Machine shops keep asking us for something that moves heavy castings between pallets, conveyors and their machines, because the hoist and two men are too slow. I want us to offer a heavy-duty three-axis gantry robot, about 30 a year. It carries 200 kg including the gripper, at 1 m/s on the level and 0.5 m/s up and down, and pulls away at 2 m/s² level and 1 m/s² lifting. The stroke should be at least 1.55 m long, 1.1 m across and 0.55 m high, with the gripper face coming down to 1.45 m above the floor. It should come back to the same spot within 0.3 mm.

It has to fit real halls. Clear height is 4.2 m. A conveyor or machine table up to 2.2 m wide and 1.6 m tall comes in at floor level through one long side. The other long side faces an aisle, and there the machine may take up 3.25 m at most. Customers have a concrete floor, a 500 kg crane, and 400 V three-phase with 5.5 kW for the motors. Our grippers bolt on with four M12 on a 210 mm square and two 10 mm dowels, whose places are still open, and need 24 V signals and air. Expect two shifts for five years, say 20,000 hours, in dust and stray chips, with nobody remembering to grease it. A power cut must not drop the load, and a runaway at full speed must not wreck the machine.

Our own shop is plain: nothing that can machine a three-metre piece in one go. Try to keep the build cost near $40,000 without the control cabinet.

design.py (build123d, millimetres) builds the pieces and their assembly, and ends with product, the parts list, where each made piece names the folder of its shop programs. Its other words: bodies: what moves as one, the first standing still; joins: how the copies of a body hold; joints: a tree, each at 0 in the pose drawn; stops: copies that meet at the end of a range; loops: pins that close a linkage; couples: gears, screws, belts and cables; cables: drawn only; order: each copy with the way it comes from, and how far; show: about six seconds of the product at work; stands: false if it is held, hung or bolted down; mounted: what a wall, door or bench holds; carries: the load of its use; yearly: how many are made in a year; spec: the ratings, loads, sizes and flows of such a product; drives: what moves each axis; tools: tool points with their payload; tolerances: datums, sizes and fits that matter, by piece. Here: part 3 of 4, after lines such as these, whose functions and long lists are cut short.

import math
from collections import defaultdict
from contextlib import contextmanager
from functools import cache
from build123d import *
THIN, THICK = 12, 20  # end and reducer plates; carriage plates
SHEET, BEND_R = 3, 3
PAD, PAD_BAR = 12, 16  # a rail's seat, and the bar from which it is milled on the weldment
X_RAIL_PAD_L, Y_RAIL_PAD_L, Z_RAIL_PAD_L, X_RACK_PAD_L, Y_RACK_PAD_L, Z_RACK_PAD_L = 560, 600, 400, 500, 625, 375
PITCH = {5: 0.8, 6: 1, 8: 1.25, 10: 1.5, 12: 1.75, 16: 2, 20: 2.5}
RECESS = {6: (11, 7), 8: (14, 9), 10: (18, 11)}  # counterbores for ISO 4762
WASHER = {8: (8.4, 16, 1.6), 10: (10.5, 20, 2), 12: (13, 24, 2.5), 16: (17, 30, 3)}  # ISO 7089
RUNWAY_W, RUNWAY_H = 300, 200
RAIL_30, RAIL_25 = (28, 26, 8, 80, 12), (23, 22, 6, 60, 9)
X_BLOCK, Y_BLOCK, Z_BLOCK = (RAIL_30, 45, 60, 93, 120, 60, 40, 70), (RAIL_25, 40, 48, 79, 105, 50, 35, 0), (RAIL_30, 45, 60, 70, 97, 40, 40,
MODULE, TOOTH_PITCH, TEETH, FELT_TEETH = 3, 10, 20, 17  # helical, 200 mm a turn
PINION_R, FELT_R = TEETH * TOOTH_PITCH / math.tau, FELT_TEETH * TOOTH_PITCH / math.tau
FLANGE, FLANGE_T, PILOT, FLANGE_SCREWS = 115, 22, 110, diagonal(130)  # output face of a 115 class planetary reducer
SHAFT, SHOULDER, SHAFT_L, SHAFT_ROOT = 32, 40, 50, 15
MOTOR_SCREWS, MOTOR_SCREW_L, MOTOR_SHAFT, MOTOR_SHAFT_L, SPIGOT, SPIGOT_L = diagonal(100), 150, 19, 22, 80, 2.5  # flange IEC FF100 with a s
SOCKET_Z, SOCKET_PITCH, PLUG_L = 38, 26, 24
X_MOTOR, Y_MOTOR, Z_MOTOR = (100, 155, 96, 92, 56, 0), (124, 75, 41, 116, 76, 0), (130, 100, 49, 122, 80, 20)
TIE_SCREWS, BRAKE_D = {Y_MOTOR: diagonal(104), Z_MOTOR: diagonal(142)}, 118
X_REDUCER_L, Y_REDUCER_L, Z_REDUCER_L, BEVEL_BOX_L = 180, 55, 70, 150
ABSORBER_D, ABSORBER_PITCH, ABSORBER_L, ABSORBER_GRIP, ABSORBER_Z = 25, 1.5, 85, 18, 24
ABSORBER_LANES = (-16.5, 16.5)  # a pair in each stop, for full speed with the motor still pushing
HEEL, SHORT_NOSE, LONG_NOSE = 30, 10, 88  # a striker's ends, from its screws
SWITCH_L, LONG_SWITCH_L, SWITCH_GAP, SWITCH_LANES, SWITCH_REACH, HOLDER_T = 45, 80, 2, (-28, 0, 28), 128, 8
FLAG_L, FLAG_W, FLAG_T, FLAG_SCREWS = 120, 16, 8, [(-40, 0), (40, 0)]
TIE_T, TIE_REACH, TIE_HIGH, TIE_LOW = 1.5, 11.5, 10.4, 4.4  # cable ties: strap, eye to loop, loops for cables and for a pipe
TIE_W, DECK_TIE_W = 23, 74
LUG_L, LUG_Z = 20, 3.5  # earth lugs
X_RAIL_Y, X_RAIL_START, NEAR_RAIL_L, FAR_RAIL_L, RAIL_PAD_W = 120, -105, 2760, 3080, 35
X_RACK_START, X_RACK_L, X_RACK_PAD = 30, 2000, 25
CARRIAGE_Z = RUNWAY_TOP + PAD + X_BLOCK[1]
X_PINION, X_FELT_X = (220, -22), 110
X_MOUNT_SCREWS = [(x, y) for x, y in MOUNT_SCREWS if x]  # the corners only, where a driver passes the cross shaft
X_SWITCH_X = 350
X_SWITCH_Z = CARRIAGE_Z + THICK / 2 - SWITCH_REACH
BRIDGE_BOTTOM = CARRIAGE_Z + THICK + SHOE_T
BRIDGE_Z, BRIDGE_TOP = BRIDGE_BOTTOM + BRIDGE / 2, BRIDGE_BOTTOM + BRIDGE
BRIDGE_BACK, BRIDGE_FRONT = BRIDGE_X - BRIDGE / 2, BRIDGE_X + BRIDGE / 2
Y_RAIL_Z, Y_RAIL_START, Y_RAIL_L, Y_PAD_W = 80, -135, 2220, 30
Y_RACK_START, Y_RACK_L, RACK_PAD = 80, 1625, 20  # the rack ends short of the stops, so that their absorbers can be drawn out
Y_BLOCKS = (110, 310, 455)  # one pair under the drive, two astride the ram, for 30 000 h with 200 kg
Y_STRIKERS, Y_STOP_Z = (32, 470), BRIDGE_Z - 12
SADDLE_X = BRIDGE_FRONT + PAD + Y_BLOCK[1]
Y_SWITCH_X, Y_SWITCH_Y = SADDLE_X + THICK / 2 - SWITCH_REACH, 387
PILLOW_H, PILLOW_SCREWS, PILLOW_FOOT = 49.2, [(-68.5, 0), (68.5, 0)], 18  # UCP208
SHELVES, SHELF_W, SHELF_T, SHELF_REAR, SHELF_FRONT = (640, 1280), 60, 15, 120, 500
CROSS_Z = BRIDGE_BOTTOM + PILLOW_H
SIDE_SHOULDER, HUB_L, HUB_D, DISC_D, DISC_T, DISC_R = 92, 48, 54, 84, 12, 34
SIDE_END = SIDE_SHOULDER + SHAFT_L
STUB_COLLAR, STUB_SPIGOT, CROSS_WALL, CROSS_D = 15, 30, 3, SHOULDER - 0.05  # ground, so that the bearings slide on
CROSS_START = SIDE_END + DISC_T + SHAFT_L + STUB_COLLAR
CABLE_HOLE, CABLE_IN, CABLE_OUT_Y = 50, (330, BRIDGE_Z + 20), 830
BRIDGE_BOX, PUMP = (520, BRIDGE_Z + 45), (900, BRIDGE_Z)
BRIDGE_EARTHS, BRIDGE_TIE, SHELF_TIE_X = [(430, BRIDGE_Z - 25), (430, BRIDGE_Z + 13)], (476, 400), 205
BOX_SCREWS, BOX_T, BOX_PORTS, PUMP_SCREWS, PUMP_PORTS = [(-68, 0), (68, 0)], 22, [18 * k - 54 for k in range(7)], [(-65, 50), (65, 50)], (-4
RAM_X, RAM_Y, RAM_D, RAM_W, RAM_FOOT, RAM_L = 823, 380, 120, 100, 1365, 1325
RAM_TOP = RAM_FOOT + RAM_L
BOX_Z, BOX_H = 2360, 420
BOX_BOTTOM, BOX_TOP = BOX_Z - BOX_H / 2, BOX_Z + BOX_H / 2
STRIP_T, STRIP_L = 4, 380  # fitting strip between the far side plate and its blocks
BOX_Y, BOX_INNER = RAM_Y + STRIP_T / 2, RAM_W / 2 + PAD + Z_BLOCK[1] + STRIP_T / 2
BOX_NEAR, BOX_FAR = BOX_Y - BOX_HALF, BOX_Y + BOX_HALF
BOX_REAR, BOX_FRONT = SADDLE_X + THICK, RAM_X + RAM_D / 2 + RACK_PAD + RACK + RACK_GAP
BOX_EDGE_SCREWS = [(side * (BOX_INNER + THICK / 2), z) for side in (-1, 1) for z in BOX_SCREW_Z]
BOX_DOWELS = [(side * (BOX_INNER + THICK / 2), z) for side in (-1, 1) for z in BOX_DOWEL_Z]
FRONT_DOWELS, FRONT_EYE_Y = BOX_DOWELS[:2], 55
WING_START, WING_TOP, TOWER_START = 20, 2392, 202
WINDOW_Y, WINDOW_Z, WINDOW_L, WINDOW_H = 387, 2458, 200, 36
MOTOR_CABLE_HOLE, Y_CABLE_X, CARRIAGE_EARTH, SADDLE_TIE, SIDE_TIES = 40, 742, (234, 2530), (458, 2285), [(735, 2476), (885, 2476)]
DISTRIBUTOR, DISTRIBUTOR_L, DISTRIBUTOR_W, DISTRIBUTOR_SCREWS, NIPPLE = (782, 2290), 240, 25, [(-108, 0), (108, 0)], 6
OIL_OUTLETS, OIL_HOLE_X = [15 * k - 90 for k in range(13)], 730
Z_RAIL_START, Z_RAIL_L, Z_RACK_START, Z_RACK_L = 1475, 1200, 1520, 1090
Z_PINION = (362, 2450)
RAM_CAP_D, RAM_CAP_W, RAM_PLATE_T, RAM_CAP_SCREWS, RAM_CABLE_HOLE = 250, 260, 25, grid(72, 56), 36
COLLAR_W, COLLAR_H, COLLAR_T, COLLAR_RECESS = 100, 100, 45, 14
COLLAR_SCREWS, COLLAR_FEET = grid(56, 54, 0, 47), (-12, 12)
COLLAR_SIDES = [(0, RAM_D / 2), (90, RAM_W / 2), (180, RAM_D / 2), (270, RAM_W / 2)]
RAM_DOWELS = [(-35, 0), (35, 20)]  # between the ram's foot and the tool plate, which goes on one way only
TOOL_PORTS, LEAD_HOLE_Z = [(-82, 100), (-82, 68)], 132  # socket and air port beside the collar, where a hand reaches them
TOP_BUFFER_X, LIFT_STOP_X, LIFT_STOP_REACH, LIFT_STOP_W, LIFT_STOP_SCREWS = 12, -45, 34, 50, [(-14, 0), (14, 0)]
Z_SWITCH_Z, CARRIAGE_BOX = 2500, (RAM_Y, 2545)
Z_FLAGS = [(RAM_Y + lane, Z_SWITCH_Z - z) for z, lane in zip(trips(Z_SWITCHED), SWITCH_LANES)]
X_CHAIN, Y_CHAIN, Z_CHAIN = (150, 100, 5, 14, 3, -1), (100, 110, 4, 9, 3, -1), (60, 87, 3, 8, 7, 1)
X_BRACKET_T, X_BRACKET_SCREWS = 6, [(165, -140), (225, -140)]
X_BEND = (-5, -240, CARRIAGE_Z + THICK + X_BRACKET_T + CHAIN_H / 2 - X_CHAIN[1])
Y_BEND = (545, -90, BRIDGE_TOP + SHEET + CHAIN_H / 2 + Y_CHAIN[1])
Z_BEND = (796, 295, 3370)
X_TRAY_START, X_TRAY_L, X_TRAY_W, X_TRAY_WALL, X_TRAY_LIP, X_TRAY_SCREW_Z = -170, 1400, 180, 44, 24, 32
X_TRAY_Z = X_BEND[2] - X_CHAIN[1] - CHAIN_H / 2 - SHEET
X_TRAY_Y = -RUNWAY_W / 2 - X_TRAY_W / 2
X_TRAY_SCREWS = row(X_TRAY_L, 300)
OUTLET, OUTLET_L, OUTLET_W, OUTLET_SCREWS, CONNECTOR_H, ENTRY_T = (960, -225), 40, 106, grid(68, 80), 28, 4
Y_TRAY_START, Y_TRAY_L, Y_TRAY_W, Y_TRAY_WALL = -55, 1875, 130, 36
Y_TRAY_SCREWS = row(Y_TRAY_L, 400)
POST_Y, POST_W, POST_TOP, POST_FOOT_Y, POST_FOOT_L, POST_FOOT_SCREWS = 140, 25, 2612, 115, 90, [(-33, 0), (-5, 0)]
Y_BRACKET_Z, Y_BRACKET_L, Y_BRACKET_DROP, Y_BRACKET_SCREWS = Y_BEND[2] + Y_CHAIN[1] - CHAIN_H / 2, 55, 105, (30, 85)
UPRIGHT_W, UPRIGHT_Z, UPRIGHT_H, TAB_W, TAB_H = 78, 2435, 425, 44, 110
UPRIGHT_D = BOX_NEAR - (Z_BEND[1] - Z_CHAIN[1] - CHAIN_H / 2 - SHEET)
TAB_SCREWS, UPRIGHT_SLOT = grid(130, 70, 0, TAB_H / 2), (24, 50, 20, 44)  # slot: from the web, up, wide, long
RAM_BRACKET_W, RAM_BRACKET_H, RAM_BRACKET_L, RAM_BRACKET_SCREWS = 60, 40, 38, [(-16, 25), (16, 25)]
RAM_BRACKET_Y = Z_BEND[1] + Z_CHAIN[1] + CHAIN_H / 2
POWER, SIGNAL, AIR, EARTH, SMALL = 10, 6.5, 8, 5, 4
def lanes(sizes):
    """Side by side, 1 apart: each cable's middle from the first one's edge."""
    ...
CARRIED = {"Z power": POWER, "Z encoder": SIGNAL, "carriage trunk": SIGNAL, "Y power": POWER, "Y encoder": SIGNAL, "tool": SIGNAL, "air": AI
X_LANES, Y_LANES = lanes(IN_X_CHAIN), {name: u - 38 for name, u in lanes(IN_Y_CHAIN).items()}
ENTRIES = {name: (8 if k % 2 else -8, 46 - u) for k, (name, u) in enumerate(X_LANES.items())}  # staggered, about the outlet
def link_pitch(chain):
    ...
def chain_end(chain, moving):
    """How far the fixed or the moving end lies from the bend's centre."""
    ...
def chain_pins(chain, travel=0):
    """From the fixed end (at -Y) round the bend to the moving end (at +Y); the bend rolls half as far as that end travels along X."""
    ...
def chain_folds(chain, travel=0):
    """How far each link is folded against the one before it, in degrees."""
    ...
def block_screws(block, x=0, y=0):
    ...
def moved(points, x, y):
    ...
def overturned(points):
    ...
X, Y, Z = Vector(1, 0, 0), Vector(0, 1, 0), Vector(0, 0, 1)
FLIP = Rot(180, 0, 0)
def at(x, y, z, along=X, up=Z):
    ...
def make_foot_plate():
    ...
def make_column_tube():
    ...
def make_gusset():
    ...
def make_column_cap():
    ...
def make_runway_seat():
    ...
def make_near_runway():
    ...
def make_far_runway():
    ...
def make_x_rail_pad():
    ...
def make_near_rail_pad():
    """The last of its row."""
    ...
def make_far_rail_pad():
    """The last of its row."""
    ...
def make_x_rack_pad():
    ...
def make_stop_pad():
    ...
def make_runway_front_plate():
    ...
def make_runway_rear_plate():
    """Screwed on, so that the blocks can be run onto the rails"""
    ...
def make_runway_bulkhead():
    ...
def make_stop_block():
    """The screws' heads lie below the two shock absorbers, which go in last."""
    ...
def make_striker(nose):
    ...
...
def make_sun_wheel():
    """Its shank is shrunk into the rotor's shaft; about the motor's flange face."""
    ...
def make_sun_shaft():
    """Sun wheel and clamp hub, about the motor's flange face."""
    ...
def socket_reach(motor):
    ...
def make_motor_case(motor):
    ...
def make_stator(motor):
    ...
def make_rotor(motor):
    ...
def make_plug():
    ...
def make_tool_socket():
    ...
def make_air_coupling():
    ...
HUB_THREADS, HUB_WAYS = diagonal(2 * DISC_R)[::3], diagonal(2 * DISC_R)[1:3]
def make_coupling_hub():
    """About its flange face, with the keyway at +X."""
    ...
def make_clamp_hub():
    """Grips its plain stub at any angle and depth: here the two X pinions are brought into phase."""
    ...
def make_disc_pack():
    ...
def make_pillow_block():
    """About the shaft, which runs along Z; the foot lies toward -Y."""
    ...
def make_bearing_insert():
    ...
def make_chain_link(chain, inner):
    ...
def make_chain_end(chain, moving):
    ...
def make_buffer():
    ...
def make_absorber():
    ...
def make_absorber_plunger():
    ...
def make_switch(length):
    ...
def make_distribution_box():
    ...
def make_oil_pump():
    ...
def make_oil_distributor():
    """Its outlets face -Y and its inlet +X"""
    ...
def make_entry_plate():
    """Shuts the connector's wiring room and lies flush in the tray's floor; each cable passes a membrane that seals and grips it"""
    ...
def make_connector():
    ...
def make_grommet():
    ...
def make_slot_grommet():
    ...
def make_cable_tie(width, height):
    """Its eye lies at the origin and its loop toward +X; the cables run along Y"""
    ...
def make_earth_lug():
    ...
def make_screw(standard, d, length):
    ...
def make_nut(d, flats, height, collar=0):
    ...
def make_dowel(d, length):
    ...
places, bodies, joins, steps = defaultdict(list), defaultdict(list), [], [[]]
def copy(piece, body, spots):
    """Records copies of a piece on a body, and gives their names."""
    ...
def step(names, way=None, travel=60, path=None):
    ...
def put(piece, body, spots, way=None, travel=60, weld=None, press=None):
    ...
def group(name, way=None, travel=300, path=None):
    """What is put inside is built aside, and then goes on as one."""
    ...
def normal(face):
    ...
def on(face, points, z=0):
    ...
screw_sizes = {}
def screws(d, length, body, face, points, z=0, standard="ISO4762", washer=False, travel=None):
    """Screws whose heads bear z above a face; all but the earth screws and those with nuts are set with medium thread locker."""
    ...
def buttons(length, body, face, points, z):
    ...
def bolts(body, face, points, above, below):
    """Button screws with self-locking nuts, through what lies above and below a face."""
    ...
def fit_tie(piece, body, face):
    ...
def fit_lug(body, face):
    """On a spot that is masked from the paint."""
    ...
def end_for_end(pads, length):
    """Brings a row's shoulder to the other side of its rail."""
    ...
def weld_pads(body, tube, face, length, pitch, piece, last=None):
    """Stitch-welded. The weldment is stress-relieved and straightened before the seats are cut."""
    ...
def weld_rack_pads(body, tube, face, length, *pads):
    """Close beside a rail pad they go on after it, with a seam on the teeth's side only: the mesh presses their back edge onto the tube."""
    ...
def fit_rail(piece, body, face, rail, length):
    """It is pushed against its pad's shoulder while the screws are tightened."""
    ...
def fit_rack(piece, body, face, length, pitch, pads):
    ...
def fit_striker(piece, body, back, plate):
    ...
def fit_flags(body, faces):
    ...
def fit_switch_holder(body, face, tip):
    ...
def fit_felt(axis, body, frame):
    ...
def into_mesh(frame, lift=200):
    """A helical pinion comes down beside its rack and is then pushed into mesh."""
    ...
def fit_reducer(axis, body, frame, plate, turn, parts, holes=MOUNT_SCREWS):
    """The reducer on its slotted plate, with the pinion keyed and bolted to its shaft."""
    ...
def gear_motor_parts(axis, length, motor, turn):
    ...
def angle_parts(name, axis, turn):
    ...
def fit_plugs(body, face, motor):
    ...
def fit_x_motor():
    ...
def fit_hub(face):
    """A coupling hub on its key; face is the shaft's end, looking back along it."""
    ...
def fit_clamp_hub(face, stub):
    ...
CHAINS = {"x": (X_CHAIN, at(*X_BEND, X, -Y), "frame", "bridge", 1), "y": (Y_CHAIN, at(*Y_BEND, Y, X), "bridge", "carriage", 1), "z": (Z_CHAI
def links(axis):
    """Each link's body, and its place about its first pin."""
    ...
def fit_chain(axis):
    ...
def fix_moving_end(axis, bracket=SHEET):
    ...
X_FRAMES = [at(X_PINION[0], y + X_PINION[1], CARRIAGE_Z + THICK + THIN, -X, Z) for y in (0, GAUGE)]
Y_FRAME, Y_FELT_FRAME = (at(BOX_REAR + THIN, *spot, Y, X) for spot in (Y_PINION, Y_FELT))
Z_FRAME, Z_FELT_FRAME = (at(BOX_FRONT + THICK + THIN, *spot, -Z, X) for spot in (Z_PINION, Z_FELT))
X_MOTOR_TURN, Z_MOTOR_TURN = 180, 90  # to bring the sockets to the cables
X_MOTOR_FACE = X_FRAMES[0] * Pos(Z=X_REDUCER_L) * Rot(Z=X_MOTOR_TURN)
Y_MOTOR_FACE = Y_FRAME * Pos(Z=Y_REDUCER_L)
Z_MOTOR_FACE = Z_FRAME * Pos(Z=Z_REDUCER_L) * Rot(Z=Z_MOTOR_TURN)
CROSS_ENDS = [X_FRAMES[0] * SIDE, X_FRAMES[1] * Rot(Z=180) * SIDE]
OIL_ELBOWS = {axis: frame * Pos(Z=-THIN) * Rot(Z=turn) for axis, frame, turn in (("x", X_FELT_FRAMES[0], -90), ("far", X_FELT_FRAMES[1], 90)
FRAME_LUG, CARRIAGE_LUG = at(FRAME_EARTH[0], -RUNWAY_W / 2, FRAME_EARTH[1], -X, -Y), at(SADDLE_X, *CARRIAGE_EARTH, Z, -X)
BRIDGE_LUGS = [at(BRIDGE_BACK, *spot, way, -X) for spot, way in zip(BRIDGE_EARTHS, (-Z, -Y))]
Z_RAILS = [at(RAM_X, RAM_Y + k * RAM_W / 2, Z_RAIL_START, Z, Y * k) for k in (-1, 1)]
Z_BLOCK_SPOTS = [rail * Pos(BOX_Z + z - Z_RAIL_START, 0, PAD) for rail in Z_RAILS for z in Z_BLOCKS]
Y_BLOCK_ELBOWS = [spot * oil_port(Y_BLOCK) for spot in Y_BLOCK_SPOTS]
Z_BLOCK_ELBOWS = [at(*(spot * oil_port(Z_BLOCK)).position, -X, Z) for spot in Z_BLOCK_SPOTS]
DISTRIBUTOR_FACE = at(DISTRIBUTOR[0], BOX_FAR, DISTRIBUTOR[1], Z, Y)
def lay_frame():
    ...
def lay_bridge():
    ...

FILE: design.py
def lay_x_drive():
    fit_reducer("x", "bridge", X_FRAMES[0], "Reducer plate", 0, angle_parts("X reducer", "x", Pos()) + [("X reducer input", "x rotor", Pos(Z=X_REDUCER_L))], X_MOUNT_SCREWS)
    fit_reducer("far", "bridge", X_FRAMES[1], "Reducer plate", 0, angle_parts("Bevel box", "far", Rot(Z=180)), X_MOUNT_SCREWS)
    for end in CROSS_ENDS:
        fit_hub(end * Pos(Z=SIDE_END) * FLIP)
    pillows = [at(X_PINION[0], y, CROSS_Z, X, -Y) for y in SHELVES]
    with group("cross shaft unit", Z):
        tube = put("Cross tube", "cross shaft", CROSS_ENDS[0] * Pos(Z=CROSS_START))
        stubs = [put("Shaft stub", "cross shaft", end * Pos(Z=CROSS_START) * FLIP, -normal(end), weld=tube)[0] for end in CROSS_ENDS]  # TIG, ground flush
        for pillow, way in zip(pillows, (-Y, Y)):
            step(copy("Pillow block", "bridge", pillow) + copy("Bearing insert", "cross shaft", pillow * Rot(Z=90)), way, 650)
            screws(8, 8, "cross shaft", pillow * at(0, CROSS_D / 2, 24, X, Y), [(0, 0)], 8, "ISO4026")
        for end, stub in zip(CROSS_ENDS, stubs):
            fit_clamp_hub(end * Pos(Z=SIDE_END + DISC_T), stub)
            put("Disc pack", "cross shaft", end * Pos(Z=SIDE_END), -normal(end), 20)
            screws(6, 12, "cross shaft", end * Pos(Z=SIDE_END) * FLIP, HUB_WAYS, -RECESS[6][1])
    for pillow in pillows:  # shimmed to the shaft's height where a welded shelf is low; drawn without shims
        screws(12, 35, "bridge", pillow * at(0, -PILLOW_H, 0, X, Y), PILLOW_SCREWS, PILLOW_FOOT, washer=True)
    for end in CROSS_ENDS:
        screws(6, 12, "cross shaft", end * Pos(Z=SIDE_END), HUB_WAYS, DISC_T - RECESS[6][1], travel=75)
    fit_x_motor()


SIDE_FACES = [at(RAM_X, BOX_Y + k * BOX_INNER, BOX_Z, X, Y * k) for k in (-1, 1)]


def lay_carriage():
    saddle, across = at(SADDLE_X, BOX_Y, BOX_Z, Y, X), at(SADDLE_X, 0, 0, Y, X)
    with group("saddle unit", X):  # the felt pinion turns as it slides into the rack
        plate = put("Saddle", "carriage", saddle)
        for piece, y, turn in zip(("Striker", "Long striker"), Y_STRIKERS, (180, 0)):
            fit_striker(piece, "carriage", across * Pos(y, Y_STOP_Z) * Rot(Z=turn), plate)
        fit_felt("y", "carriage", Y_FELT_FRAME)
        lanes = [(RAM_Y + lane, Z_SWITCH_Z) for lane in SWITCH_LANES]
        put("Long proximity switch", "carriage", [at(RAM_X - RAM_D / 2 - FLAG_T - SWITCH_GAP, y, z, Y, -X) for y, z in lanes], -X, LONG_SWITCH_L)
        put("Lock nut", "carriage", [at(SADDLE_X, y, z, Y, -X) for y, z in lanes], -X, 20)
        fit_lug("carriage", CARRIAGE_LUG)
        fit_tie("Cable tie", "carriage", at(BOX_REAR, *SADDLE_TIE, -Y, X))
        for piece, face, dowels in zip(("Near side plate", "Far side plate"), SIDE_FACES, (BOX_DOWELS[:2], BOX_DOWELS[2:])):
            with group(f"{piece.lower()} unit", X, 60):  # the reamed box has been marked, opened and cleaned of chips
                side = put(piece, "carriage", face)
                put("Dowel 8x24", "carriage", on(saddle, dowels, THICK - 12), -X, 30, press=side)
        screws(8, 25, "carriage", saddle * FLIP, BOX_EDGE_SCREWS, -RECESS[8][1])
        put("Buffer", "carriage", [Pos(RAM_X + k * TOP_BUFFER_X, BOX_Y + k * (BOX_INNER + THICK / 2), BOX_TOP) for k in (-1, 1)], Z, 20)  # astride the ram's axis
        put("Oil distributor", "carriage", DISTRIBUTOR_FACE, Y)
        screws(6, 35, "carriage", DISTRIBUTOR_FACE, DISTRIBUTOR_SCREWS, DISTRIBUTOR_W)
        box = at(SADDLE_X, *CARRIAGE_BOX, Y, -X)
        put("Distribution box", "carriage", box, -X)
        screws(6, 25, "carriage", box, BOX_SCREWS, BOX_T - 8)
    screws(6, 20, "carriage", across, [p for y in Y_BLOCKS for k in (-1, 1) for p in block_screws(Y_BLOCK, y, BRIDGE_Z + k * Y_RAIL_Z)], THICK - RECESS[6][1])
    fit_switch_holder("carriage", at(SADDLE_X + THICK / 2, Y_SWITCH_Y, BOX_BOTTOM, -X, -Z), BOX_BOTTOM - BRIDGE_BOTTOM + FLAG_T + SWITCH_GAP)

def lay_ram():
    rack = at(RAM_X + RAM_D / 2, Z_PINION[0] + PINION_R, Z_RACK_START + Z_RACK_L, -Z, X)
    top, tool = Pos(RAM_X, RAM_Y, RAM_TOP), at(RAM_X, RAM_Y, RAM_FOOT, X, -Z)
    with group("ram unit", X, 400):
        tube = put("Ram tube", "ram", at(RAM_X, RAM_Y, RAM_FOOT, Z, X))
        put("Ram bulkhead", "ram", top * Pos(Z=-THIN), Z, weld=tube)
        foot = put("Ram foot", "ram", Pos(RAM_X, RAM_Y, RAM_FOOT), -Z, weld=tube)
        pads = weld_rack_pads("ram", tube, rack, Z_RACK_L, Z_RACK_PAD_L, "Z rack pad")
        for face in (Z_RAILS[0], end_for_end(Z_RAILS[1], Z_RAIL_L)):
            weld_pads("ram", tube, face, Z_RAIL_L, Z_RAIL_PAD_L, "Z rail pad")
        for rail in Z_RAILS:
            fit_rail("Z rail", "ram", rail * Pos(Z=PAD), RAIL_30, Z_RAIL_L)
        fit_rack("Z rack", "ram", rack * Pos(Z=RACK_PAD), Z_RACK_L, Z_RACK_PAD_L, pads)
        put("Z block", "carriage", Z_BLOCK_SPOTS, Z, 560)
        put("Oil elbow", "carriage", Z_BLOCK_ELBOWS, Z, 15)
        put("Grommet", "ram", at(RAM_X - RAM_D / 2, RAM_Y, RAM_FOOT + LEAD_HOLE_Z, Y, -X), -X, 20)
        fit_flags("ram", [at(RAM_X - RAM_D / 2, y, z, Z, -X) for y, z in Z_FLAGS])
        put("Ram cap", "ram", top, Z)
        screws(8, 30, "ram", top, RAM_CAP_SCREWS, RAM_PLATE_T - RECESS[8][1])
        for angle, reach in COLLAR_SIDES:
            face = Pos(RAM_X, RAM_Y, RAM_FOOT) * Rot(Z=angle) * at(reach, 0, 0, Y, X)
            put("Collar block", "ram", face, normal(face))
            screws(8, 40, "ram", face, COLLAR_SCREWS, COLLAR_T - COLLAR_RECESS)
        put("Dowel 8x24", "ram", on(Pos(RAM_X, RAM_Y, RAM_FOOT), RAM_DOWELS, -THIN), -Z, 30, press=foot)
        with group("tool plate unit", -Z, 80):
            put("Tool plate", "ram", tool)
            for piece, port in zip(("Tool socket", "Air coupling"), TOOL_PORTS):
                put(piece, "ram", Pos(RAM_X, RAM_Y, RAM_FOOT) * Pos(port), Z, 20)
        screws(10, 35, "ram", tool, collar_feet(), RAM_PLATE_T - RECESS[10][1])
    screws(8, 20, "carriage", SIDE_FACES[0], Z_BLOCK_SCREWS, THICK - SIDE_RECESS[1])
    put("Fitting strip", "carriage", SIDE_FACES[1] * Pos(Z=-STRIP_T), X, 160)
    screws(8, 25, "carriage", SIDE_FACES[1], Z_BLOCK_SCREWS, THICK - SIDE_RECESS[-1])
    front = at(BOX_FRONT, BOX_Y, BOX_Z, Y, X)
    with group("front plate unit", path=into_mesh(Z_FELT_FRAME)):
        put("Front plate", "carriage", front)
        fit_felt("z", "carriage", Z_FELT_FRAME)
    put("Dowel 8x40", "carriage", on(front, FRONT_DOWELS, -THICK), X, press=["Near side plate-1"])
    screws(8, 25, "carriage", front, BOX_EDGE_SCREWS, THICK - RECESS[8][1])
    for k, angle in ((-1, 0), (1, 180)):
        stop = Pos(RAM_X + LIFT_STOP_X, BOX_Y + k * (BOX_INNER + THICK / 2), BOX_BOTTOM - THIN) * Rot(Z=angle)
        put("Lift stop", "carriage", stop, -Z)
        screws(8, 25, "carriage", stop * FLIP, LIFT_STOP_SCREWS)
        put("Buffer", "carriage", stop * Pos(Y=LIFT_STOP_REACH) * FLIP, -Z, 20)
    for x, z in SIDE_TIES:
        fit_tie("Cable tie", "carriage", at(x, BOX_FAR, z, Z, Y))
    fit_reducer("z", "carriage", Z_FRAME, "Lift reducer plate", 90, gear_motor_parts("z", Z_REDUCER_L, Z_MOTOR, Z_MOTOR_TURN))
    fit_plugs("carriage", Z_MOTOR_FACE, Z_MOTOR)
    fit_reducer("y", "carriage", Y_FRAME, "Reducer plate", 0, gear_motor_parts("y", Y_REDUCER_L, Y_MOTOR, 0))
    fit_plugs("carriage", Y_MOTOR_FACE, Y_MOTOR)


def lay_chains():
    for k, piece in enumerate(("X rear tray", "X front tray")):
        tray = Pos(X_TRAY_START + k * X_TRAY_L, X_TRAY_Y, X_TRAY_Z)
        put(piece, "frame", tray, -Y)
        buttons(12, "frame", tray * at(0, X_TRAY_W / 2, X_TRAY_SCREW_Z, X, -Y), [(x, 0) for x in X_TRAY_SCREWS], SHEET)
    outlet = Pos(*OUTLET, X_TRAY_Z) * FLIP
    put("Entry plate", "frame", outlet * FLIP, -Z, 40)
    put("Base connector", "frame", outlet * Pos(Z=ENTRY_T), -Z, 40)
    bolts("frame", outlet, OUTLET_SCREWS, ENTRY_T + 4, SHEET)
    fit_chain("x")
    put("X chain bracket", "bridge", Pos(*X_BRACKET_SCREWS[0], CARRIAGE_Z + THICK), -Y, 250)
    buttons(16, "bridge", Pos(Z=CARRIAGE_Z + THICK), X_BRACKET_SCREWS, X_BRACKET_T)
    fix_moving_end("x", X_BRACKET_T)

    tray = at(Y_BEND[0], Y_TRAY_START, BRIDGE_TOP, Y, Z)
    put("Y tray", "bridge", tray, Z, 400)
    buttons(12, "bridge", tray, [(y, 0) for y in Y_TRAY_SCREWS], SHEET)
    fit_chain("y")
    base, middle = at(SADDLE_X + THICK / 2, POST_FOOT_Y, WING_TOP, Y, Z), SADDLE_X + THICK / 2
    with group("chain post unit", X, 260):
        foot = put("Post foot", "carriage", base)
        put("Chain post", "carriage", at(middle, POST_Y - POST_W / 2, POST_TOP, -Z, Y), Z, weld=foot)
        put("Y chain bracket", "carriage", Pos(BOX_REAR, POST_Y + POST_W / 2, Y_BRACKET_Z), Y)
        buttons(12, "carriage", at(middle, POST_Y + POST_W / 2, Y_BRACKET_Z, -Z, Y), [(z, 0) for z in Y_BRACKET_SCREWS], SHEET)
    screws(8, 25, "carriage", base, POST_FOOT_SCREWS, THIN)
    fix_moving_end("y")

    bracket = Pos(Z_BEND[0], RAM_BRACKET_Y, RAM_TOP + RAM_PLATE_T)
    with group("Z chain unit", -Y, 400):
        upright = Pos(Z_BEND[0], BOX_NEAR - UPRIGHT_D, UPRIGHT_Z)
        put("Z upright", "carriage", upright)
        put("Slot grommet", "carriage", upright * at(-UPRIGHT_W / 2, *UPRIGHT_SLOT[:2], Z, -X), -X, 20)
        fit_chain("z")
        put("Z chain bracket", "ram", bracket, Y)
        fix_moving_end("z")
    buttons(12, "carriage", at(Z_BEND[0], BOX_NEAR, UPRIGHT_Z, X, -Y), TAB_SCREWS, SHEET)
    buttons(12, "ram", bracket, RAM_BRACKET_SCREWS, SHEET)


for lay in (lay_frame, lay_bridge, lay_x_drive, lay_carriage, lay_ram, lay_chains):
    lay()


# ================================================================ cable routes
GREEN_YELLOW = "#7fb52a plastic"


def cable(d, way, finish="black rubber"):
    """way: (body, point) at the ends and at each corner, with a radius where it isn't the cable's usual one; in a chain's link, with the heading."""
    points = [Vector(station[1]) for station in way]
    ways = [(b - a).normalized() for a, b in zip(points, points[1:])]
    through = [(way[0][0], points[0], ways[0])]
    for (body, _, *more), corner, before, after in zip(way[1:], points[1:], ways, ways[1:]):
        if more and isinstance(more[0], Vector):
            through.append((body, corner, more[0]))
            continue
        half, r = math.radians(before.get_angle(after)) / 2, more[0] if more else 4 * d
        through.append((body, corner - before * r * math.tan(half), before))
        if half > 0.4:
            through.append((body, corner + (after - before).normalized() * r * (1 / math.cos(half) - 1), (before + after).normalized()))
        through.append((body, corner + after * r * math.tan(half), after))
    through.append((way[-1][0], points[-1], ways[-1]))
    apart = [b for a, b in zip([None] + through, through) if a is None or (b[1] - a[1]).length > 0.5]
    return {"d": d, "finish": finish, "through": [[body, [round(v, 2) for v in p], [round(v, 4) for v in heading]] for body, p, heading in apart]}


TIED = TIE_T + TIE_HIGH / 2  # a tied cable's middle, over the face
DECK, DECK_X = BRIDGE_BOTTOM + TIED, 285  # where the cables cross the bridge's shoe
SIDE_LANES = {name: SIDE_TIES[0][1] + TIE_REACH + 0.25 + u for name, u in lanes({"Z oil": SMALL, "Z power": POWER, "Z encoder": SIGNAL}).items()}


def stations(body, *points):
    return [(body, p) for p in points]


def plug(face, motor, side):
    return (face * Pos(socket_reach(motor), side * SOCKET_PITCH / 2, SOCKET_Z - PLUG_L)).position


def in_links(axis, lane):
    middle = Pos(X=link_pitch(CHAINS[axis][0]) / 2, Z=lane)
    return [(body, (spot * middle).position, Plane(spot).x_dir) for body, spot in links(axis)]


def through_x_chain(name):
    """From the base connector to the corner where the cable turns along the bridge."""
    (x, y), r = moved([ENTRIES[name]], *OUTLET)[0], X_CHAIN[1]
    low, high = X_BEND[2] - r, X_BEND[2] + r
    return [("frame", (x, y, X_TRAY_Z - ENTRY_T - CONNECTOR_H + 8)), ("frame", (x, y, low), 3 * POWER), *in_links("x", X_BEND[1] - y),
            *stations("bridge", (X_BEND[0] + chain_end(X_CHAIN, 1) + 12, y, high), (DECK_X + X_LANES[name], y, DECK))]


def bunched(name):
    return 0.38 * Y_LANES[name], 7 if list(Y_LANES).index(name) % 2 else -7


def through_y_chain(name, x):
    """From behind the bridge at x, through its tube and the chain, to the corner where the cable drops behind the saddle."""
    (a, b), lane, r = bunched(name), Y_BEND[0] + Y_LANES[name], Y_CHAIN[1]
    y, z, low, high = CABLE_IN[0] - a, CABLE_IN[1] + b, Y_BEND[2] - r, Y_BEND[2] + r
    return [*stations("bridge", (x, y, z), (Y_BEND[0] + a, y, z), (Y_BEND[0] + a, CABLE_OUT_Y + b, z)), ("bridge", (Y_BEND[0] + a, CABLE_OUT_Y + b, low), 35),
            ("bridge", (lane, Y_BEND[1] + chain_end(Y_CHAIN, 0) + 15, low)), *in_links("y", Y_LANES[name]),
            ("carriage", (lane, Y_BEND[1] + chain_end(Y_CHAIN, 1) + 48, high))]


def to_carriage(name):
    x = DECK_X + X_LANES[name]
    return through_x_chain(name) + [("bridge", (x, 200, DECK))] + through_y_chain(name, x)


def round_the_box(name):
    """The lift's lines go round the far side plate, outside, clear of the moving ram."""
    return stations("carriage", (Y_BEND[0] + Y_LANES[name], BOX_FAR + TIED, SIDE_LANES[name]))


def lug_end(lug, out=0):
    return (lug * Pos(LUG_L + out, 0, LUG_Z)).position


def elbow_end(axis):
    return (OIL_ELBOWS[axis] * ELBOW).position


def box_port(box, x, k, out=0):
    return (x - BOX_T - out, box[0] + BOX_PORTS[k], box[1])


def pump_port(k, out=0):
    return (BRIDGE_BACK - 108 - out, PUMP[0] + PUMP_PORTS[k], PUMP[1] + 35)


def carriage_oil_lines():
    """From the distributor: round the saddle's edge to the six Y blocks, and through the far side plate to the Y felt pinion and the six Z blocks."""
    outlets = [(DISTRIBUTOR_FACE * Pos(x, -DISTRIBUTOR_W / 2 - NIPPLE, DISTRIBUTOR_W / 2)).position for x in OIL_OUTLETS]
    for rail, ports in enumerate((outlets[:3], outlets[-3:])):
        for k, port in enumerate(ports):
            end = (Y_BLOCK_ELBOWS[3 * rail + 2 - k] * ELBOW).position
            corner = end + Z * (3 * SMALL + 1 + (SMALL + 1) * k)
            edge = Vector(corner.X, Y_BLOCK_ELBOWS[2].position.Y + ELBOW.position.Z, corner.Z)
            yield [port, port - X * 15, edge + X * 22, edge, *([corner] if k else []), end]
    felt, blocks = elbow_end("y"), [(elbow * ELBOW).position for elbow in Z_BLOCK_ELBOWS]
    near = [[(OIL_HOLE_X, end.Y, end.Z), end] for end in blocks[:3]]
    far = [[end - X * 27, end] for end in blocks[3:]]
    for port, way in zip(outlets[3:-3], ([felt + Y * 15, felt], near[0], far[0], *near[1:], *far[1:])):
        inside = blocks[-1].Y if way in far else blocks[-1].Y - 22
        yield [port, (OIL_HOLE_X, port.Y, port.Z), (OIL_HOLE_X, inside, port.Z), *way]


def all_cables():
    for kind, d, side in (("power", POWER, -1), ("encoder", SIGNAL, 1)):
        end = plug(X_MOTOR_FACE, X_MOTOR, side)
        yield cable(d, through_x_chain(f"X {kind}") + stations("bridge", (DECK_X + X_LANES[f"X {kind}"], end.Y, DECK), end - Z * 40, end))
        end, y = plug(Y_MOTOR_FACE, Y_MOTOR, -side), 330 + 7 * side
        yield cable(d, to_carriage(f"Y {kind}") + stations("carriage", (Y_BEND[0] + Y_LANES[f"Y {kind}"], y, WINDOW_Z), (Y_CABLE_X, y, WINDOW_Z), (Y_CABLE_X, y, end.Z), (Y_CABLE_X, end.Y, end.Z), end))
        end = plug(Z_MOTOR_FACE, Z_MOTOR, side)
        yield cable(d, to_carriage(f"Z {kind}") + round_the_box(f"Z {kind}") + stations("carriage", (BOX_FRONT + 2 * THICK, BOX_FAR + TIED, SIDE_LANES[f"Z {kind}"]), end - X * 28, end))
    x, port = DECK_X + X_LANES["bridge trunk"], box_port(BRIDGE_BOX, BRIDGE_BACK, 0)
    yield cable(SIGNAL, through_x_chain("bridge trunk") + stations("bridge", (x, port[1], DECK), (x, *port[1:]), port))
    port = box_port(CARRIAGE_BOX, SADDLE_X, 0)
    yield cable(SIGNAL, to_carriage("carriage trunk") + stations("carriage", (Y_BEND[0] + Y_LANES["carriage trunk"], *port[1:]), port))
    for name, k, (u, v) in zip(("tool", "air"), (-1, 1), TOOL_PORTS):
        x, y, z, r = Z_BEND[0] + 4 + 6 * k, TOWER_START - 6, UPRIGHT_Z + UPRIGHT_SLOT[1] - 10 * k, Z_CHAIN[1]
        out = RAM_FOOT + LEAD_HOLE_Z - 7 * k
        yield cable(CARRIED[name], to_carriage(name) + stations("carriage", (Y_BEND[0] + Y_LANES[name], Y_BEND[1] + chain_end(Y_CHAIN, 1) + 48, z), (SADDLE_X - 25, y, z), (x, y, z), (x, Z_BEND[1] - r, 2600))
                    + in_links("z", x - Z_BEND[0])
                    + stations("ram", (x, Z_BEND[1] + r, RAM_TOP - 60), (RAM_X + 10 * k, RAM_Y, out + 200), (RAM_X + 10 * k, RAM_Y, out),
                               (RAM_X + u, RAM_Y, out), (RAM_X + u, RAM_Y + v, out), (RAM_X + u, RAM_Y + v, RAM_FOOT + PLUG_L)))
    for k, lane in enumerate(SWITCH_LANES):
        row_in_tie = TIE_REACH + TIE_W / 2 + 6 * (k - 1)
        port, y, z = box_port(BRIDGE_BOX, BRIDGE_BACK, 3 - k), RUNWAY_W / 2 + FLAG_T + SWITCH_GAP + SWITCH_L, X_SWITCH_Z + lane
        x, under = BRIDGE_TIE[0] - row_in_tie, BRIDGE_BOTTOM - TIED
        yield cable(SMALL, stations("bridge", (X_SWITCH_X, y, z), (X_SWITCH_X, y + 22, z), (x, y + 45, under), (x, port[1], under), (port[0] - 30, port[1], under), (port[0] - 30, *port[1:]), port))
        port, x, y, z = box_port(CARRIAGE_BOX, SADDLE_X, 6 - 2 * k), Y_SWITCH_X + lane, SADDLE_TIE[0] - row_in_tie, BRIDGE_BOTTOM - FLAG_T - SWITCH_GAP - SWITCH_L
        yield cable(SMALL, stations("carriage", (x, Y_SWITCH_Y, z), (x, Y_SWITCH_Y, z - 18), (BOX_REAR + TIED, y, z - 18), (BOX_REAR + TIED, y, WINDOW_Z), (port[0] - 30, y, WINDOW_Z), (port[0] - 30, *port[1:]), port))
        port, x = box_port(CARRIAGE_BOX, SADDLE_X, 1 + 2 * k), RAM_X - RAM_D / 2 - FLAG_T - SWITCH_GAP - LONG_SWITCH_L
        yield cable(SMALL, stations("carriage", (x, RAM_Y + lane, Z_SWITCH_Z), (port[0] - 20, RAM_Y + lane, Z_SWITCH_Z), (port[0] - 20, *port[1:]), port))
    yield cable(SMALL, stations("bridge", box_port(BRIDGE_BOX, BRIDGE_BACK, 6), box_port(BRIDGE_BOX, BRIDGE_BACK, 6, 106), pump_port(0, 20), pump_port(0)))
    # Earth: the frame, the bridge and the carriage each have a lead, for the guides don't conduct
    start = Vector(OUTLET[0] + OUTLET_L / 2 + 5, OUTLET[1] + 30, X_TRAY_Z - ENTRY_T - 18)
    yield cable(EARTH, stations("frame", start, start + X * 18, lug_end(FRAME_LUG, 18), lug_end(FRAME_LUG)), GREEN_YELLOW)
    end = lug_end(BRIDGE_LUGS[0])
    yield cable(EARTH, through_x_chain("earth") + stations("bridge", (DECK_X + X_LANES["earth"], end.Y, DECK), (end.X, end.Y, DECK), end), GREEN_YELLOW)
    start, x = lug_end(BRIDGE_LUGS[1]), BRIDGE_BACK - 45
    yield cable(EARTH, stations("bridge", start, start - Y * 15, (x, start.Y - 35, start.Z)) + through_y_chain("earth", x) + stations("carriage", lug_end(CARRIAGE_LUG, 30), lug_end(CARRIAGE_LUG)), GREEN_YELLOW)
    # Oil, from the pump: steel pipes under the bearing shelves to the X felt pinions, hoses through the Y chain to the carriage's
    # distributor and to the Z felt pinion
    for k, axis, way in ((3, "x", 1), (4, "far", -1)):
        end, (x, y, _) = elbow_end(axis), pump_port(k, 22)
        line, z = SHELF_TIE_X - TIE_REACH - TIE_LOW / 2, BRIDGE_BOTTOM - SHELF_T - TIE_T - TIE_LOW / 2
        yield cable(SMALL, stations("bridge", pump_port(k), pump_port(k, 22), (x, y, z), (line, y, z), (line, end.Y + 210 * way, z), end + Y * 110 * way, end), "zinc steel")
    end = (DISTRIBUTOR_FACE * Pos(DISTRIBUTOR_L / 2 + NIPPLE, 0, DISTRIBUTOR_W / 2)).position
    yield cable(SMALL, stations("bridge", pump_port(1), pump_port(1, 26)) + through_y_chain("Y oil", pump_port(1, 26)[0])
                + stations("carriage", (Y_BEND[0] + Y_LANES["Y oil"], end.Y, WINDOW_Z), (end.X, end.Y, WINDOW_Z), end), "clear")
    end, x, y = elbow_end("z"), BOX_FRONT - 12, BOX_FAR + TIED
    yield cable(SMALL, stations("bridge", pump_port(2), pump_port(2, 33)) + through_y_chain("Z oil", pump_port(2, 33)[0]) + round_the_box("Z oil")
                + stations("carriage", (x, y, SIDE_LANES["Z oil"]), (x, y, end.Z), (end.X, y, end.Z), end), "clear")
    for line in carriage_oil_lines():
        yield cable(SMALL, [("carriage", point, 3 * SMALL) for point in line], "clear")


# ================================================================ parts list
YELLOW, STEEL, SHEET_STEEL = "#e3c52f paint", "mild steel S235", "galvanised steel DX51D"


def made(names, finish=YELLOW, material=STEEL, **more):
    return {name: {"folder": name.lower().replace(" ", "_"), "material": material, "finish": finish, **more} for name in names.split(", ")}


def bought(name, grams, finish="steel", material="steel", threads=()):
    return {"bought": name, "grams": grams, "finish": finish, "material": material, **({"threads": list(threads)} if threads else {})}


def threads(face, points, d, depth, pitch=None, male=False):
    return [{"male": male, "d": d, "pitch": pitch or PITCH[d], "from": list((face * Pos(x, y)).position), "to": list((face * Pos(x, y, -depth)).position)} for x, y in points]


def block(name, sizes, grams):
    port = [] if sizes[7] else threads(oil_port(sizes), [(0, 0)], 5, 7)
    return bought(name, grams, "#6f7570 steel", threads=threads(Pos(Z=sizes[1]), block_screws(sizes), sizes[0][2], sizes[0][2] + 2) + port)


def motor_pieces(axis, name, motor, grams):
    sockets = threads(at(socket_reach(motor), 0, SOCKET_Z, X, -Z), [(0, -SOCKET_PITCH / 2), (0, SOCKET_PITCH / 2)], 17, 9, 1)
    parts = {"case": (grams[0], "black paint", "aluminium", sockets), "stator": (grams[1], "copper"), "rotor": (grams[2],), "front bearing": (22,), "rear bearing": (8,), "encoder": (60, "green plastic")}
    return {f"{axis} motor {part}": bought(name, *rest) for part, rest in {**parts, **({"brake": (1400, "blackened steel")} if motor[5] else {})}.items()}


SHAFT_THREAD = threads(at(0, 0, -SHAFT_ROOT - SHAFT_L, X, -Z), [(0, 0)], 12, 26)
FLANGE_THREADS = threads(FLIP, FLANGE_SCREWS, 8, FLANGE_T)
CLAMP_THREAD = threads(CLAMP * Pos(Z=-4.75), [(0, 0)], 5, 14)
INPUT_THREADS = threads(Pos(Z=X_REDUCER_L), MOTOR_SCREWS, 6, 14) + threads(Pos(Z=X_REDUCER_L) * ACCESS, [(0, 0)], 12, 11)


def gear_motor_pieces(axis, name, motor, gear_grams, motor_grams):
    return {f"{axis} reducer flange": bought(name, 1800, "black paint", threads=FLANGE_THREADS), f"{axis} reducer ring gear": bought(name, gear_grams[0]),
            f"{axis} reducer bearing": bought(name, 270), f"{axis} reducer output": bought(name, gear_grams[1], threads=SHAFT_THREAD), f"{axis} reducer input": bought(name, 26),
            **motor_pieces(axis, name, motor, motor_grams)}


def angle_pieces(unit, name, grams, motor_threads=()):
    return {f"{unit} housing": bought(name, grams[0], "black paint", threads=[*FLANGE_THREADS, *motor_threads]), f"{unit} bearing": bought(name, 270),
            f"{unit} output": bought(name, grams[1], threads=SHAFT_THREAD), f"{unit} side shaft": bought(name, 1250)}


def drive(axis, newton_metres, ratio, efficiency, **more):
    """3000 rpm at the motor; three times the rated torque at the peak."""
    force = round(newton_metres * ratio * efficiency * 1000 / PINION_R, -1)
    return {"joint": axis, "by": [f"{axis.upper()} motor stator-1", f"{axis.upper()} motor rotor-1"], "rated": force, "peak": 3 * force, "speed": 3000 / 60 / ratio * TEETH * TOOTH_PITCH, **more}


def hinge(body, carrier, frame):
    return {"name": body, "type": "hinge", "on": carrier, "moves": body, "at": list(frame.position), "axis": list(normal(frame))}


def chain_hinges(axis):
    """A link folds one way only, from its camber to the bend's radius; the first one lies on its tray."""
    chain, _, fixed, _, _ = CHAINS[axis]
    carriers = [fixed] + [body for body, _ in links(axis)]
    return [{**hinge(body, carrier, spot * FLIP), "range": [0 if carrier == fixed else round(-fold - 2, 1), round(180 / chain[2] - fold + 2, 1)], "limp": True}
            for (body, spot), carrier, fold in zip(links(axis), carriers, chain_folds(chain))]


def chain_loop(axis):
    chain, frame, _, moving, _ = CHAINS[axis]
    return {"between": [links(axis)[-1][0], moving], "at": list((frame * Pos(chain_pins(chain)[-1])).position), "axis": list(normal(frame))}


def rolled(axis, value):
    """An axis' position and its chain's folds; the last link but one finds its own."""
    chain, way = CHAINS[axis][0], CHAINS[axis][4]
    folds = [(body, round(now - drawn, 3)) for (body, _), now, drawn in zip(links(axis), chain_folds(chain, way * value), chain_folds(chain))]
    return {axis: round(value, 3), **dict(folds[:-2] + folds[-1:])}


def cycle(*moves):
    """Smooth moves from point to point, in steps of 30 at most, so that the chains roll."""
    here, shown = {"x": 0, "y": 0, "z": 0}, []
    for target, seconds in moves:
        count = math.ceil(max(abs(value - here[axis]) for axis, value in target.items()) / 30)
        times = [seconds * math.acos(1 - 2 * k / count) / math.pi for k in range(count + 1)]
        for k in range(1, count + 1):
            move = {joint: v for axis, value in target.items() for joint, v in rolled(axis, here[axis] + (value - here[axis]) * k / count).items()}
            shown.append({"move": move, "seconds": round(times[k] - times[k - 1], 3), "steady": True})
        here.update(target)
    return shown


def on_rack(wheel, axis, sense, radius, between):
    return {"follows": wheel, "drive": axis, "ratio": sense * math.degrees(1 / radius), "between": between}


def geared(follower, driver, ratio, between):
    return {"follows": follower, "drive": driver, "ratio": ratio, "between": between, "unit": True}


def copies(piece, shape):
    return [spot * shape for spot in places[piece]]


def fasteners(name):
    return copies(name, make_screw(*screw_sizes[name]))


if __name__ == "__main__":
    assembly = Compound(children=[
        *copies("Foot plate", make_foot_plate()),  # Foot plate
        *copies("Column tube", make_column_tube()),  # Column tube
        *copies("Gusset", make_gusset()),  # Gusset
        *copies("Column cap", make_column_cap()),  # Column cap
        *copies("Near runway", make_near_runway()),  # Near runway
        *copies("Runway bulkhead", make_runway_bulkhead()),  # Runway bulkhead
        *copies("Runway seat", make_runway_seat()),  # Runway seat
        *copies("X rack pad", make_x_rack_pad()),  # X rack pad
        *copies("Stop pad", make_stop_pad()),  # Stop pad
        *copies("X rail pad", make_x_rail_pad()),  # X rail pad
        *copies("Near rail pad", make_near_rail_pad()),  # Near rail pad
        *copies("Runway front plate", make_runway_front_plate()),  # Runway front plate
        *copies("Washer M16", make_ring(WASHER[16][1], WASHER[16][0], WASHER[16][2])),  # Washer M16
        *copies("Near rail", make_rail(RAIL_30, NEAR_RAIL_L)),  # Near rail
        *copies("X rack", make_rack(X_RACK_L, X_RACK_PAD_L)),  # X rack
        *copies("Dowel 8x40", make_dowel(8, 40)),  # Dowel 8x40
        *copies("X block", make_block(X_BLOCK)),  # X block
        *copies("Runway rear plate", make_runway_rear_plate()),  # Runway rear plate
        *copies("Stop block", make_stop_block()),  # Stop block
        *copies("Shock absorber", make_absorber()),  # Shock absorber
        *copies("Absorber plunger", make_absorber_plunger()),  # Absorber plunger
        *copies("Far runway", make_far_runway()),  # Far runway
        *copies("Far rail pad", make_far_rail_pad()),  # Far rail pad
        *copies("Far rail", make_rail(RAIL_30, FAR_RAIL_L)),  # Far rail
        *copies("Switch flag", make_switch_flag()),  # Switch flag
        *copies("Earth lug", make_earth_lug()),  # Earth lug
        *copies("End carriage", make_end_carriage()),  # End carriage
        *copies("Long striker", make_striker(LONG_NOSE)),  # Long striker
        *copies("Felt axle", make_felt_axle()),  # Felt axle
        *copies("Felt pinion", make_felt_pinion()),  # Felt pinion
        *copies("Oil elbow", make_oil_elbow()),  # Oil elbow
        *copies("Bridge tube", make_bridge_tube()),  # Bridge tube
        *copies("Bridge bulkhead", make_bridge_bulkhead()),  # Bridge bulkhead
        *copies("Y rack pad", make_y_rack_pad()),  # Y rack pad
        *copies("Y rack end pad", make_y_rack_end_pad()),  # Y rack end pad
        *copies("Y rail pad", make_y_rail_pad()),  # Y rail pad
        *copies("Y rail end pad", make_y_rail_end_pad()),  # Y rail end pad
        *copies("Bridge shoe", make_bridge_shoe()),  # Bridge shoe
        *copies("Bearing shelf", make_bearing_shelf()),  # Bearing shelf
        *copies("Bridge near plate", make_bridge_near_plate()),  # Bridge near plate
        *copies("Washer M10", make_ring(WASHER[10][1], WASHER[10][0], WASHER[10][2])),  # Washer M10
        *copies("Dowel 10x30", make_dowel(10, 30)),  # Dowel 10x30
        *copies("Y rail", make_rail(RAIL_25, Y_RAIL_L)),  # Y rail
        *copies("Y rack", make_rack(Y_RACK_L, Y_RACK_PAD_L)),  # Y rack
        *copies("Y block", make_block(Y_BLOCK)),  # Y block
        *copies("Bridge far plate", make_bridge_far_plate()),  # Bridge far plate
        *copies("Switch holder", make_switch_holder()),  # Switch holder
        *copies("Proximity switch", make_switch(SWITCH_L)),  # Proximity switch
        *copies("Lock nut", make_nut(12, 18, 6)),  # Lock nut
        *copies("Distribution box", make_distribution_box()),  # Distribution box
        *copies("Oil pump", make_oil_pump()),  # Oil pump
        *copies("Grommet", make_grommet()),  # Grommet

        *copies("Wide cable tie", make_cable_tie(DECK_TIE_W, TIE_HIGH)),  # Wide cable tie
        *copies("Cable tie", make_cable_tie(TIE_W, TIE_HIGH)),  # Cable tie
        *copies("Pipe tie", make_cable_tie(TIE_LOW, TIE_LOW)),  # Pipe tie
        *copies("Reducer plate", make_reducer_plate()),  # Reducer plate
        *copies("X reducer housing", make_angle_housing(X_REDUCER_L, REAR_BEARINGS["x"], True)),  # X reducer housing
        *copies("X reducer bearing", make_bearing(BEARING_D, SHOULDER, BEARING_W)),  # X reducer bearing
        *copies("X reducer output", make_bevel_shaft(REAR_BEARINGS["x"], -1)),  # X reducer output
        *copies("X reducer side shaft", make_side_shaft()),  # X reducer side shaft
        *copies("X reducer input", make_sun_shaft()),  # X reducer input
        *copies("Key", make_key()),  # Key
        *copies("Pinion", make_pinion()),  # Pinion
        *copies("End washer", make_end_washer()),  # End washer
        *copies("Washer M8", make_ring(WASHER[8][1], WASHER[8][0], WASHER[8][2])),  # Washer M8
        *copies("Bevel box housing", make_angle_housing(BEVEL_BOX_L, REAR_BEARINGS["far"], False)),  # Bevel box housing
        *copies("Bevel box bearing", make_bearing(BEARING_D, SHOULDER, BEARING_W)),  # Bevel box bearing
        *copies("Bevel box output", make_bevel_shaft(REAR_BEARINGS["far"], 1)),  # Bevel box output
        *copies("Bevel box side shaft", make_side_shaft()),  # Bevel box side shaft
        *copies("Coupling hub", make_coupling_hub()),  # Coupling hub
        *copies("Cross tube", make_cross_tube()),  # Cross tube
        *copies("Shaft stub", make_shaft_stub()),  # Shaft stub
        *copies("Pillow block", make_pillow_block()),  # Pillow block
        *copies("Bearing insert", make_bearing_insert()),  # Bearing insert
        *copies("Clamp hub", make_clamp_hub()),  # Clamp hub
        *copies("Disc pack", make_disc_pack()),  # Disc pack
        *copies("Washer M12", make_ring(WASHER[12][1], WASHER[12][0], WASHER[12][2])),  # Washer M12
        *copies("X motor case", make_motor_case(X_MOTOR)),  # X motor case
        *copies("X motor stator", make_stator(X_MOTOR)),  # X motor stator
        *copies("X motor front bearing", make_bearing(37, 25, 7)),  # X motor front bearing
        *copies("X motor rear bearing", make_bearing(26, 17, 5)),  # X motor rear bearing
        *copies("X motor encoder", make_ring(56, 17.2, 10)),  # X motor encoder
        *copies("X motor rotor", make_rotor(X_MOTOR)),  # X motor rotor
        *copies("Motor plug", make_plug()),  # Motor plug
        *copies("Saddle", make_saddle()),  # Saddle
        *copies("Striker", make_striker(SHORT_NOSE)),  # Striker
        *copies("Long proximity switch", make_switch(LONG_SWITCH_L)),  # Long proximity switch
        *copies("Dowel 8x24", make_dowel(8, 24)),  # Dowel 8x24
        *copies("Near side plate", make_near_side_plate()),  # Near side plate
        *copies("Far side plate", make_far_side_plate()),  # Far side plate
        *copies("Buffer", make_buffer()),  # Buffer
        *copies("Oil distributor", make_oil_distributor()),  # Oil distributor
        *copies("Ram tube", make_ram_tube()),  # Ram tube
        *copies("Ram bulkhead", make_ram_bulkhead()),  # Ram bulkhead
        *copies("Ram foot", make_ram_foot()),  # Ram foot
        *copies("Z rack pad", make_z_rack_pad()),  # Z rack pad
        *copies("Z rail pad", make_z_rail_pad()),  # Z rail pad
        *copies("Z rail", make_rail(RAIL_30, Z_RAIL_L)),  # Z rail
        *copies("Z rack", make_rack(Z_RACK_L, Z_RACK_PAD_L)),  # Z rack
        *copies("Z block", make_block(Z_BLOCK)),  # Z block
        *copies("Ram cap", make_ram_cap()),  # Ram cap
        *copies("Collar block", make_collar_block()),  # Collar block
        *copies("Tool plate", make_tool_plate()),  # Tool plate
        *copies("Tool socket", make_tool_socket()),  # Tool socket
        *copies("Air coupling", make_air_coupling()),  # Air coupling
        *copies("Fitting strip", make_fitting_strip()),  # Fitting strip
        *copies("Front plate", make_front_plate()),  # Front plate
        *copies("Lift stop", make_lift_stop()),  # Lift stop
        *copies("Lift reducer plate", make_lift_reducer_plate()),  # Lift reducer plate
        *copies("Z reducer flange", make_reducer_flange()),  # Z reducer flange
        *copies("Z reducer ring gear", make_ring_gear(Z_REDUCER_L, REAR_BEARINGS["z"])),  # Z reducer ring gear
        *copies("Z reducer bearing", make_bearing(BEARING_D, SHOULDER, BEARING_W)),  # Z reducer bearing
        *copies("Z reducer output", make_carrier_shaft(Z_REDUCER_L, REAR_BEARINGS["z"])),  # Z reducer output
        *copies("Z reducer input", make_sun_wheel()),  # Z reducer input
        *copies("Z motor case", make_motor_case(Z_MOTOR)),  # Z motor case
        *copies("Z motor stator", make_stator(Z_MOTOR)),  # Z motor stator
        *copies("Z motor front bearing", make_bearing(37, 25, 7)),  # Z motor front bearing
        *copies("Z motor rear bearing", make_bearing(26, 17, 5)),  # Z motor rear bearing
        *copies("Z motor encoder", make_ring(56, 17.2, 10)),  # Z motor encoder
        *copies("Z motor brake", make_ring(BRAKE_D, 17.2, Z_MOTOR[5])),  # Z motor brake
        *copies("Z motor rotor", make_rotor(Z_MOTOR)),  # Z motor rotor
        *copies("Y reducer flange", make_reducer_flange()),  # Y reducer flange
        *copies("Y reducer ring gear", make_ring_gear(Y_REDUCER_L, REAR_BEARINGS["y"])),  # Y reducer ring gear
        *copies("Y reducer bearing", make_bearing(BEARING_D, SHOULDER, BEARING_W)),  # Y reducer bearing
        *copies("Y reducer output", make_carrier_shaft(Y_REDUCER_L, REAR_BEARINGS["y"])),  # Y reducer output
        *copies("Y reducer input", make_sun_wheel()),  # Y reducer input
        *copies("Y motor case", make_motor_case(Y_MOTOR)),  # Y motor case
        *copies("Y motor stator", make_stator(Y_MOTOR)),  # Y motor stator
        *copies("Y motor front bearing", make_bearing(37, 25, 7)),  # Y motor front bearing
        *copies("Y motor rear bearing", make_bearing(26, 17, 5)),  # Y motor rear bearing
        *copies("Y motor encoder", make_ring(56, 17.2, 10)),  # Y motor encoder
        *copies("Y motor rotor", make_rotor(Y_MOTOR)),  # Y motor rotor
        *copies("X rear tray", make_x_rear_tray()),  # X rear tray
        *copies("X front tray", make_x_front_tray()),  # X front tray
        *copies("Entry plate", make_entry_plate()),  # Entry plate
        *copies("Base connector", make_connector()),  # Base connector
        *copies("Nut M6", make_nut(6, 10, 5.2, collar=1.8)),  # Nut M6
        *copies("X chain inner link", make_chain_link(X_CHAIN, inner=True)),  # X chain inner link
        *copies("X chain outer link", make_chain_link(X_CHAIN, inner=False)),  # X chain outer link
        *copies("X chain fixed end", make_chain_end(X_CHAIN, moving=False)),  # X chain fixed end
        *copies("X chain moving end", make_chain_end(X_CHAIN, moving=True)),  # X chain moving end
        *copies("X chain bracket", make_x_chain_bracket()),  # X chain bracket
        *copies("Y tray", make_y_tray()),  # Y tray
        *copies("Y chain inner link", make_chain_link(Y_CHAIN, inner=True)),  # Y chain inner link
        *copies("Y chain outer link", make_chain_link(Y_CHAIN, inner=False)),  # Y chain outer link
        *copies("Y chain fixed end", make_chain_end(Y_CHAIN, moving=False)),  # Y chain fixed end
        *copies("Y chain moving end", make_chain_end(Y_CHAIN, moving=True)),  # Y chain moving end
        *copies("Post foot", make_post_foot()),  # Post foot
        *copies("Chain post", make_chain_post()),  # Chain post
        *copies("Y chain bracket", make_y_chain_bracket()),  # Y chain bracket
        *copies("Z upright", make_z_upright()),  # Z upright
        *copies("Slot grommet", make_slot_grommet()),  # Slot grommet
        *copies("Z chain inner link", make_chain_link(Z_CHAIN, inner=True)),  # Z chain inner link
        *copies("Z chain outer link", make_chain_link(Z_CHAIN, inner=False)),  # Z chain outer link
        *copies("Z chain fixed end", make_chain_end(Z_CHAIN, moving=False)),  # Z chain fixed end
        *copies("Z chain moving end", make_chain_end(Z_CHAIN, moving=True)),  # Z chain moving end
        *copies("Z chain bracket", make_z_chain_bracket()),  # Z chain bracket
        *fasteners("Button screw M6x10"),  # Button screw M6x10
        *fasteners("Button screw M6x12"),  # Button screw M6x12
        *fasteners("Button screw M6x16"),  # Button screw M6x16
        *fasteners("Button screw M6x20"),  # Button screw M6x20
        *fasteners("Button screw M8x20"),  # Button screw M8x20
        *fasteners("Button screw M8x25"),  # Button screw M8x25
        *fasteners("Cap screw M10x35"),  # Cap screw M10x35
        *fasteners("Cap screw M10x45"),  # Cap screw M10x45
        *fasteners("Cap screw M12x35"),  # Cap screw M12x35
        *fasteners("Cap screw M16x40"),  # Cap screw M16x40
        *fasteners("Cap screw M5x16"),  # Cap screw M5x16
        *fasteners("Cap screw M6x12"),  # Cap screw M6x12
        *fasteners("Cap screw M6x150"),  # Cap screw M6x150
        *fasteners("Cap screw M6x16"),  # Cap screw M6x16
        *fasteners("Cap screw M6x20"),  # Cap screw M6x20
        *fasteners("Cap screw M6x25"),  # Cap screw M6x25
        *fasteners("Cap screw M6x35"),  # Cap screw M6x35
        *fasteners("Cap screw M8x20"),  # Cap screw M8x20
        *fasteners("Cap screw M8x25"),  # Cap screw M8x25
        *fasteners("Cap screw M8x30"),  # Cap screw M8x30
        *fasteners("Cap screw M8x40"),  # Cap screw M8x40
        *fasteners("Countersunk screw M12x30"),  # Countersunk screw M12x30
        *fasteners("Countersunk screw M5x16"),  # Countersunk screw M5x16
        *fasteners("Set screw M12x10"),  # Set screw M12x10
        *fasteners("Set screw M8x8"),  # Set screw M8x8
    ])

X_REDUCER = "twin-output right-angle planetary reducer 10:1, 115 class, 220 Nm, IP65"
# On Y and Z, motor and gear are sold as one short unit, with the sun wheel on the rotor's shaft
Y_DRIVE = "flat servo gear motor 400 V 1.5 kW 4.77 Nm 3000 rpm with absolute encoder, planetary reducer 10:1, 115 class, 220 Nm peak, IP65"
Z_DRIVE = ("flat servo gear motor 400 V 2 kW 6.37 Nm 3000 rpm with 24 V 15 Nm spring brake and absolute encoder, "
           "planetary reducer 20:1 with stepped planets, 115 class, 450 Nm peak, IP65")
ABSORBER = "hydraulic safety shock absorber M25x1.5 with impact head and stop collar, 20 stroke, 350 J an emergency stop"
FELT = "felt oiling pinion m3 z17 on its axle"
COUPLING = "diaphragm coupling, bore 32, one keyed and one clamp hub, 160 Nm"
PILLOW = "pillow block ball bearing UCP208"
product = {
    "name": "Heavy-duty three-axis gantry robot",
    "yearly": 30,
    "pieces": {
        **made("Foot plate, Column tube, Gusset, Column cap, Runway seat, Near runway, Far runway, X rail pad, Near rail pad, Far rail pad, X rack pad, Stop pad, "
               "Runway front plate, Runway rear plate, Runway bulkhead, End carriage, Bridge shoe, Bridge tube, Y rail pad, Y rail end pad, Y rack pad, Y rack end pad, "
               "Bridge near plate, Bridge far plate, Bridge bulkhead, Bearing shelf, Near side plate, Far side plate, Front plate, Lift stop, Chain post, Post foot, "
               "Ram tube, Z rail pad, Z rack pad, Ram bulkhead, Ram foot, Ram cap"),
        **made("Saddle", threads=threads(Pos(0, Z_SWITCH_Z - BOX_Z, THICK), [(RAM_Y - BOX_Y + lane, 0) for lane in SWITCH_LANES], 12, THICK, 1)),
        **made("Tool plate", threads=threads(Pos(Z=RAM_PLATE_T), overturned(TOOL_PORTS), 16, RAM_PLATE_T, 1.5)),
        **made("Switch holder", "zinc steel", threads=threads(Pos(SWITCH_REACH, 0, HOLDER_T), [(lane, 0) for lane in SWITCH_LANES], 12, HOLDER_T, 1)),
        **made("Stop block", "zinc steel", threads=threads(at(0, 0, ABSORBER_Z, Y, -X), [(u, 0) for u in ABSORBER_LANES], ABSORBER_D, ABSORBER_GRIP, ABSORBER_PITCH)),
        **made("Striker, Long striker, Switch flag, Reducer plate, Lift reducer plate, End washer, X chain bracket", "zinc steel"),
        **made("Cross tube, Shaft stub, Fitting strip", "steel"),
        **made("Collar block", "aluminium", "aluminium 6061-T6"),
        **made("X rear tray, X front tray, Y tray, Y chain bracket, Z upright, Z chain bracket", "zinc steel", SHEET_STEEL),
        **{name: bought(f"profile rail size 30, {length} long, hardened and ground", round(4.47 * length))
           for name, length in (("Near rail", NEAR_RAIL_L), ("Far rail", FAR_RAIL_L), ("Z rail", Z_RAIL_L))},
        "Y rail": bought(f"profile rail size 25, {Y_RAIL_L} long, hardened and ground", round(3.21 * Y_RAIL_L)),
        "X block": block("ball guide block HGH30HA with oil cartridge", X_BLOCK, 1300),
        "Y block": block("ball guide block HGH25HA", Y_BLOCK, 690),
        "Z block": block("ball guide block HGH30CA", Z_BLOCK, 880),
        **{name: bought(f"helical rack m3 29 x 29 x {length}, quality 6, hardened and ground", round(5.7 * length), "blackened steel")
           for name, length in (("X rack", X_RACK_L), ("Y rack", Y_RACK_L), ("Z rack", Z_RACK_L))},
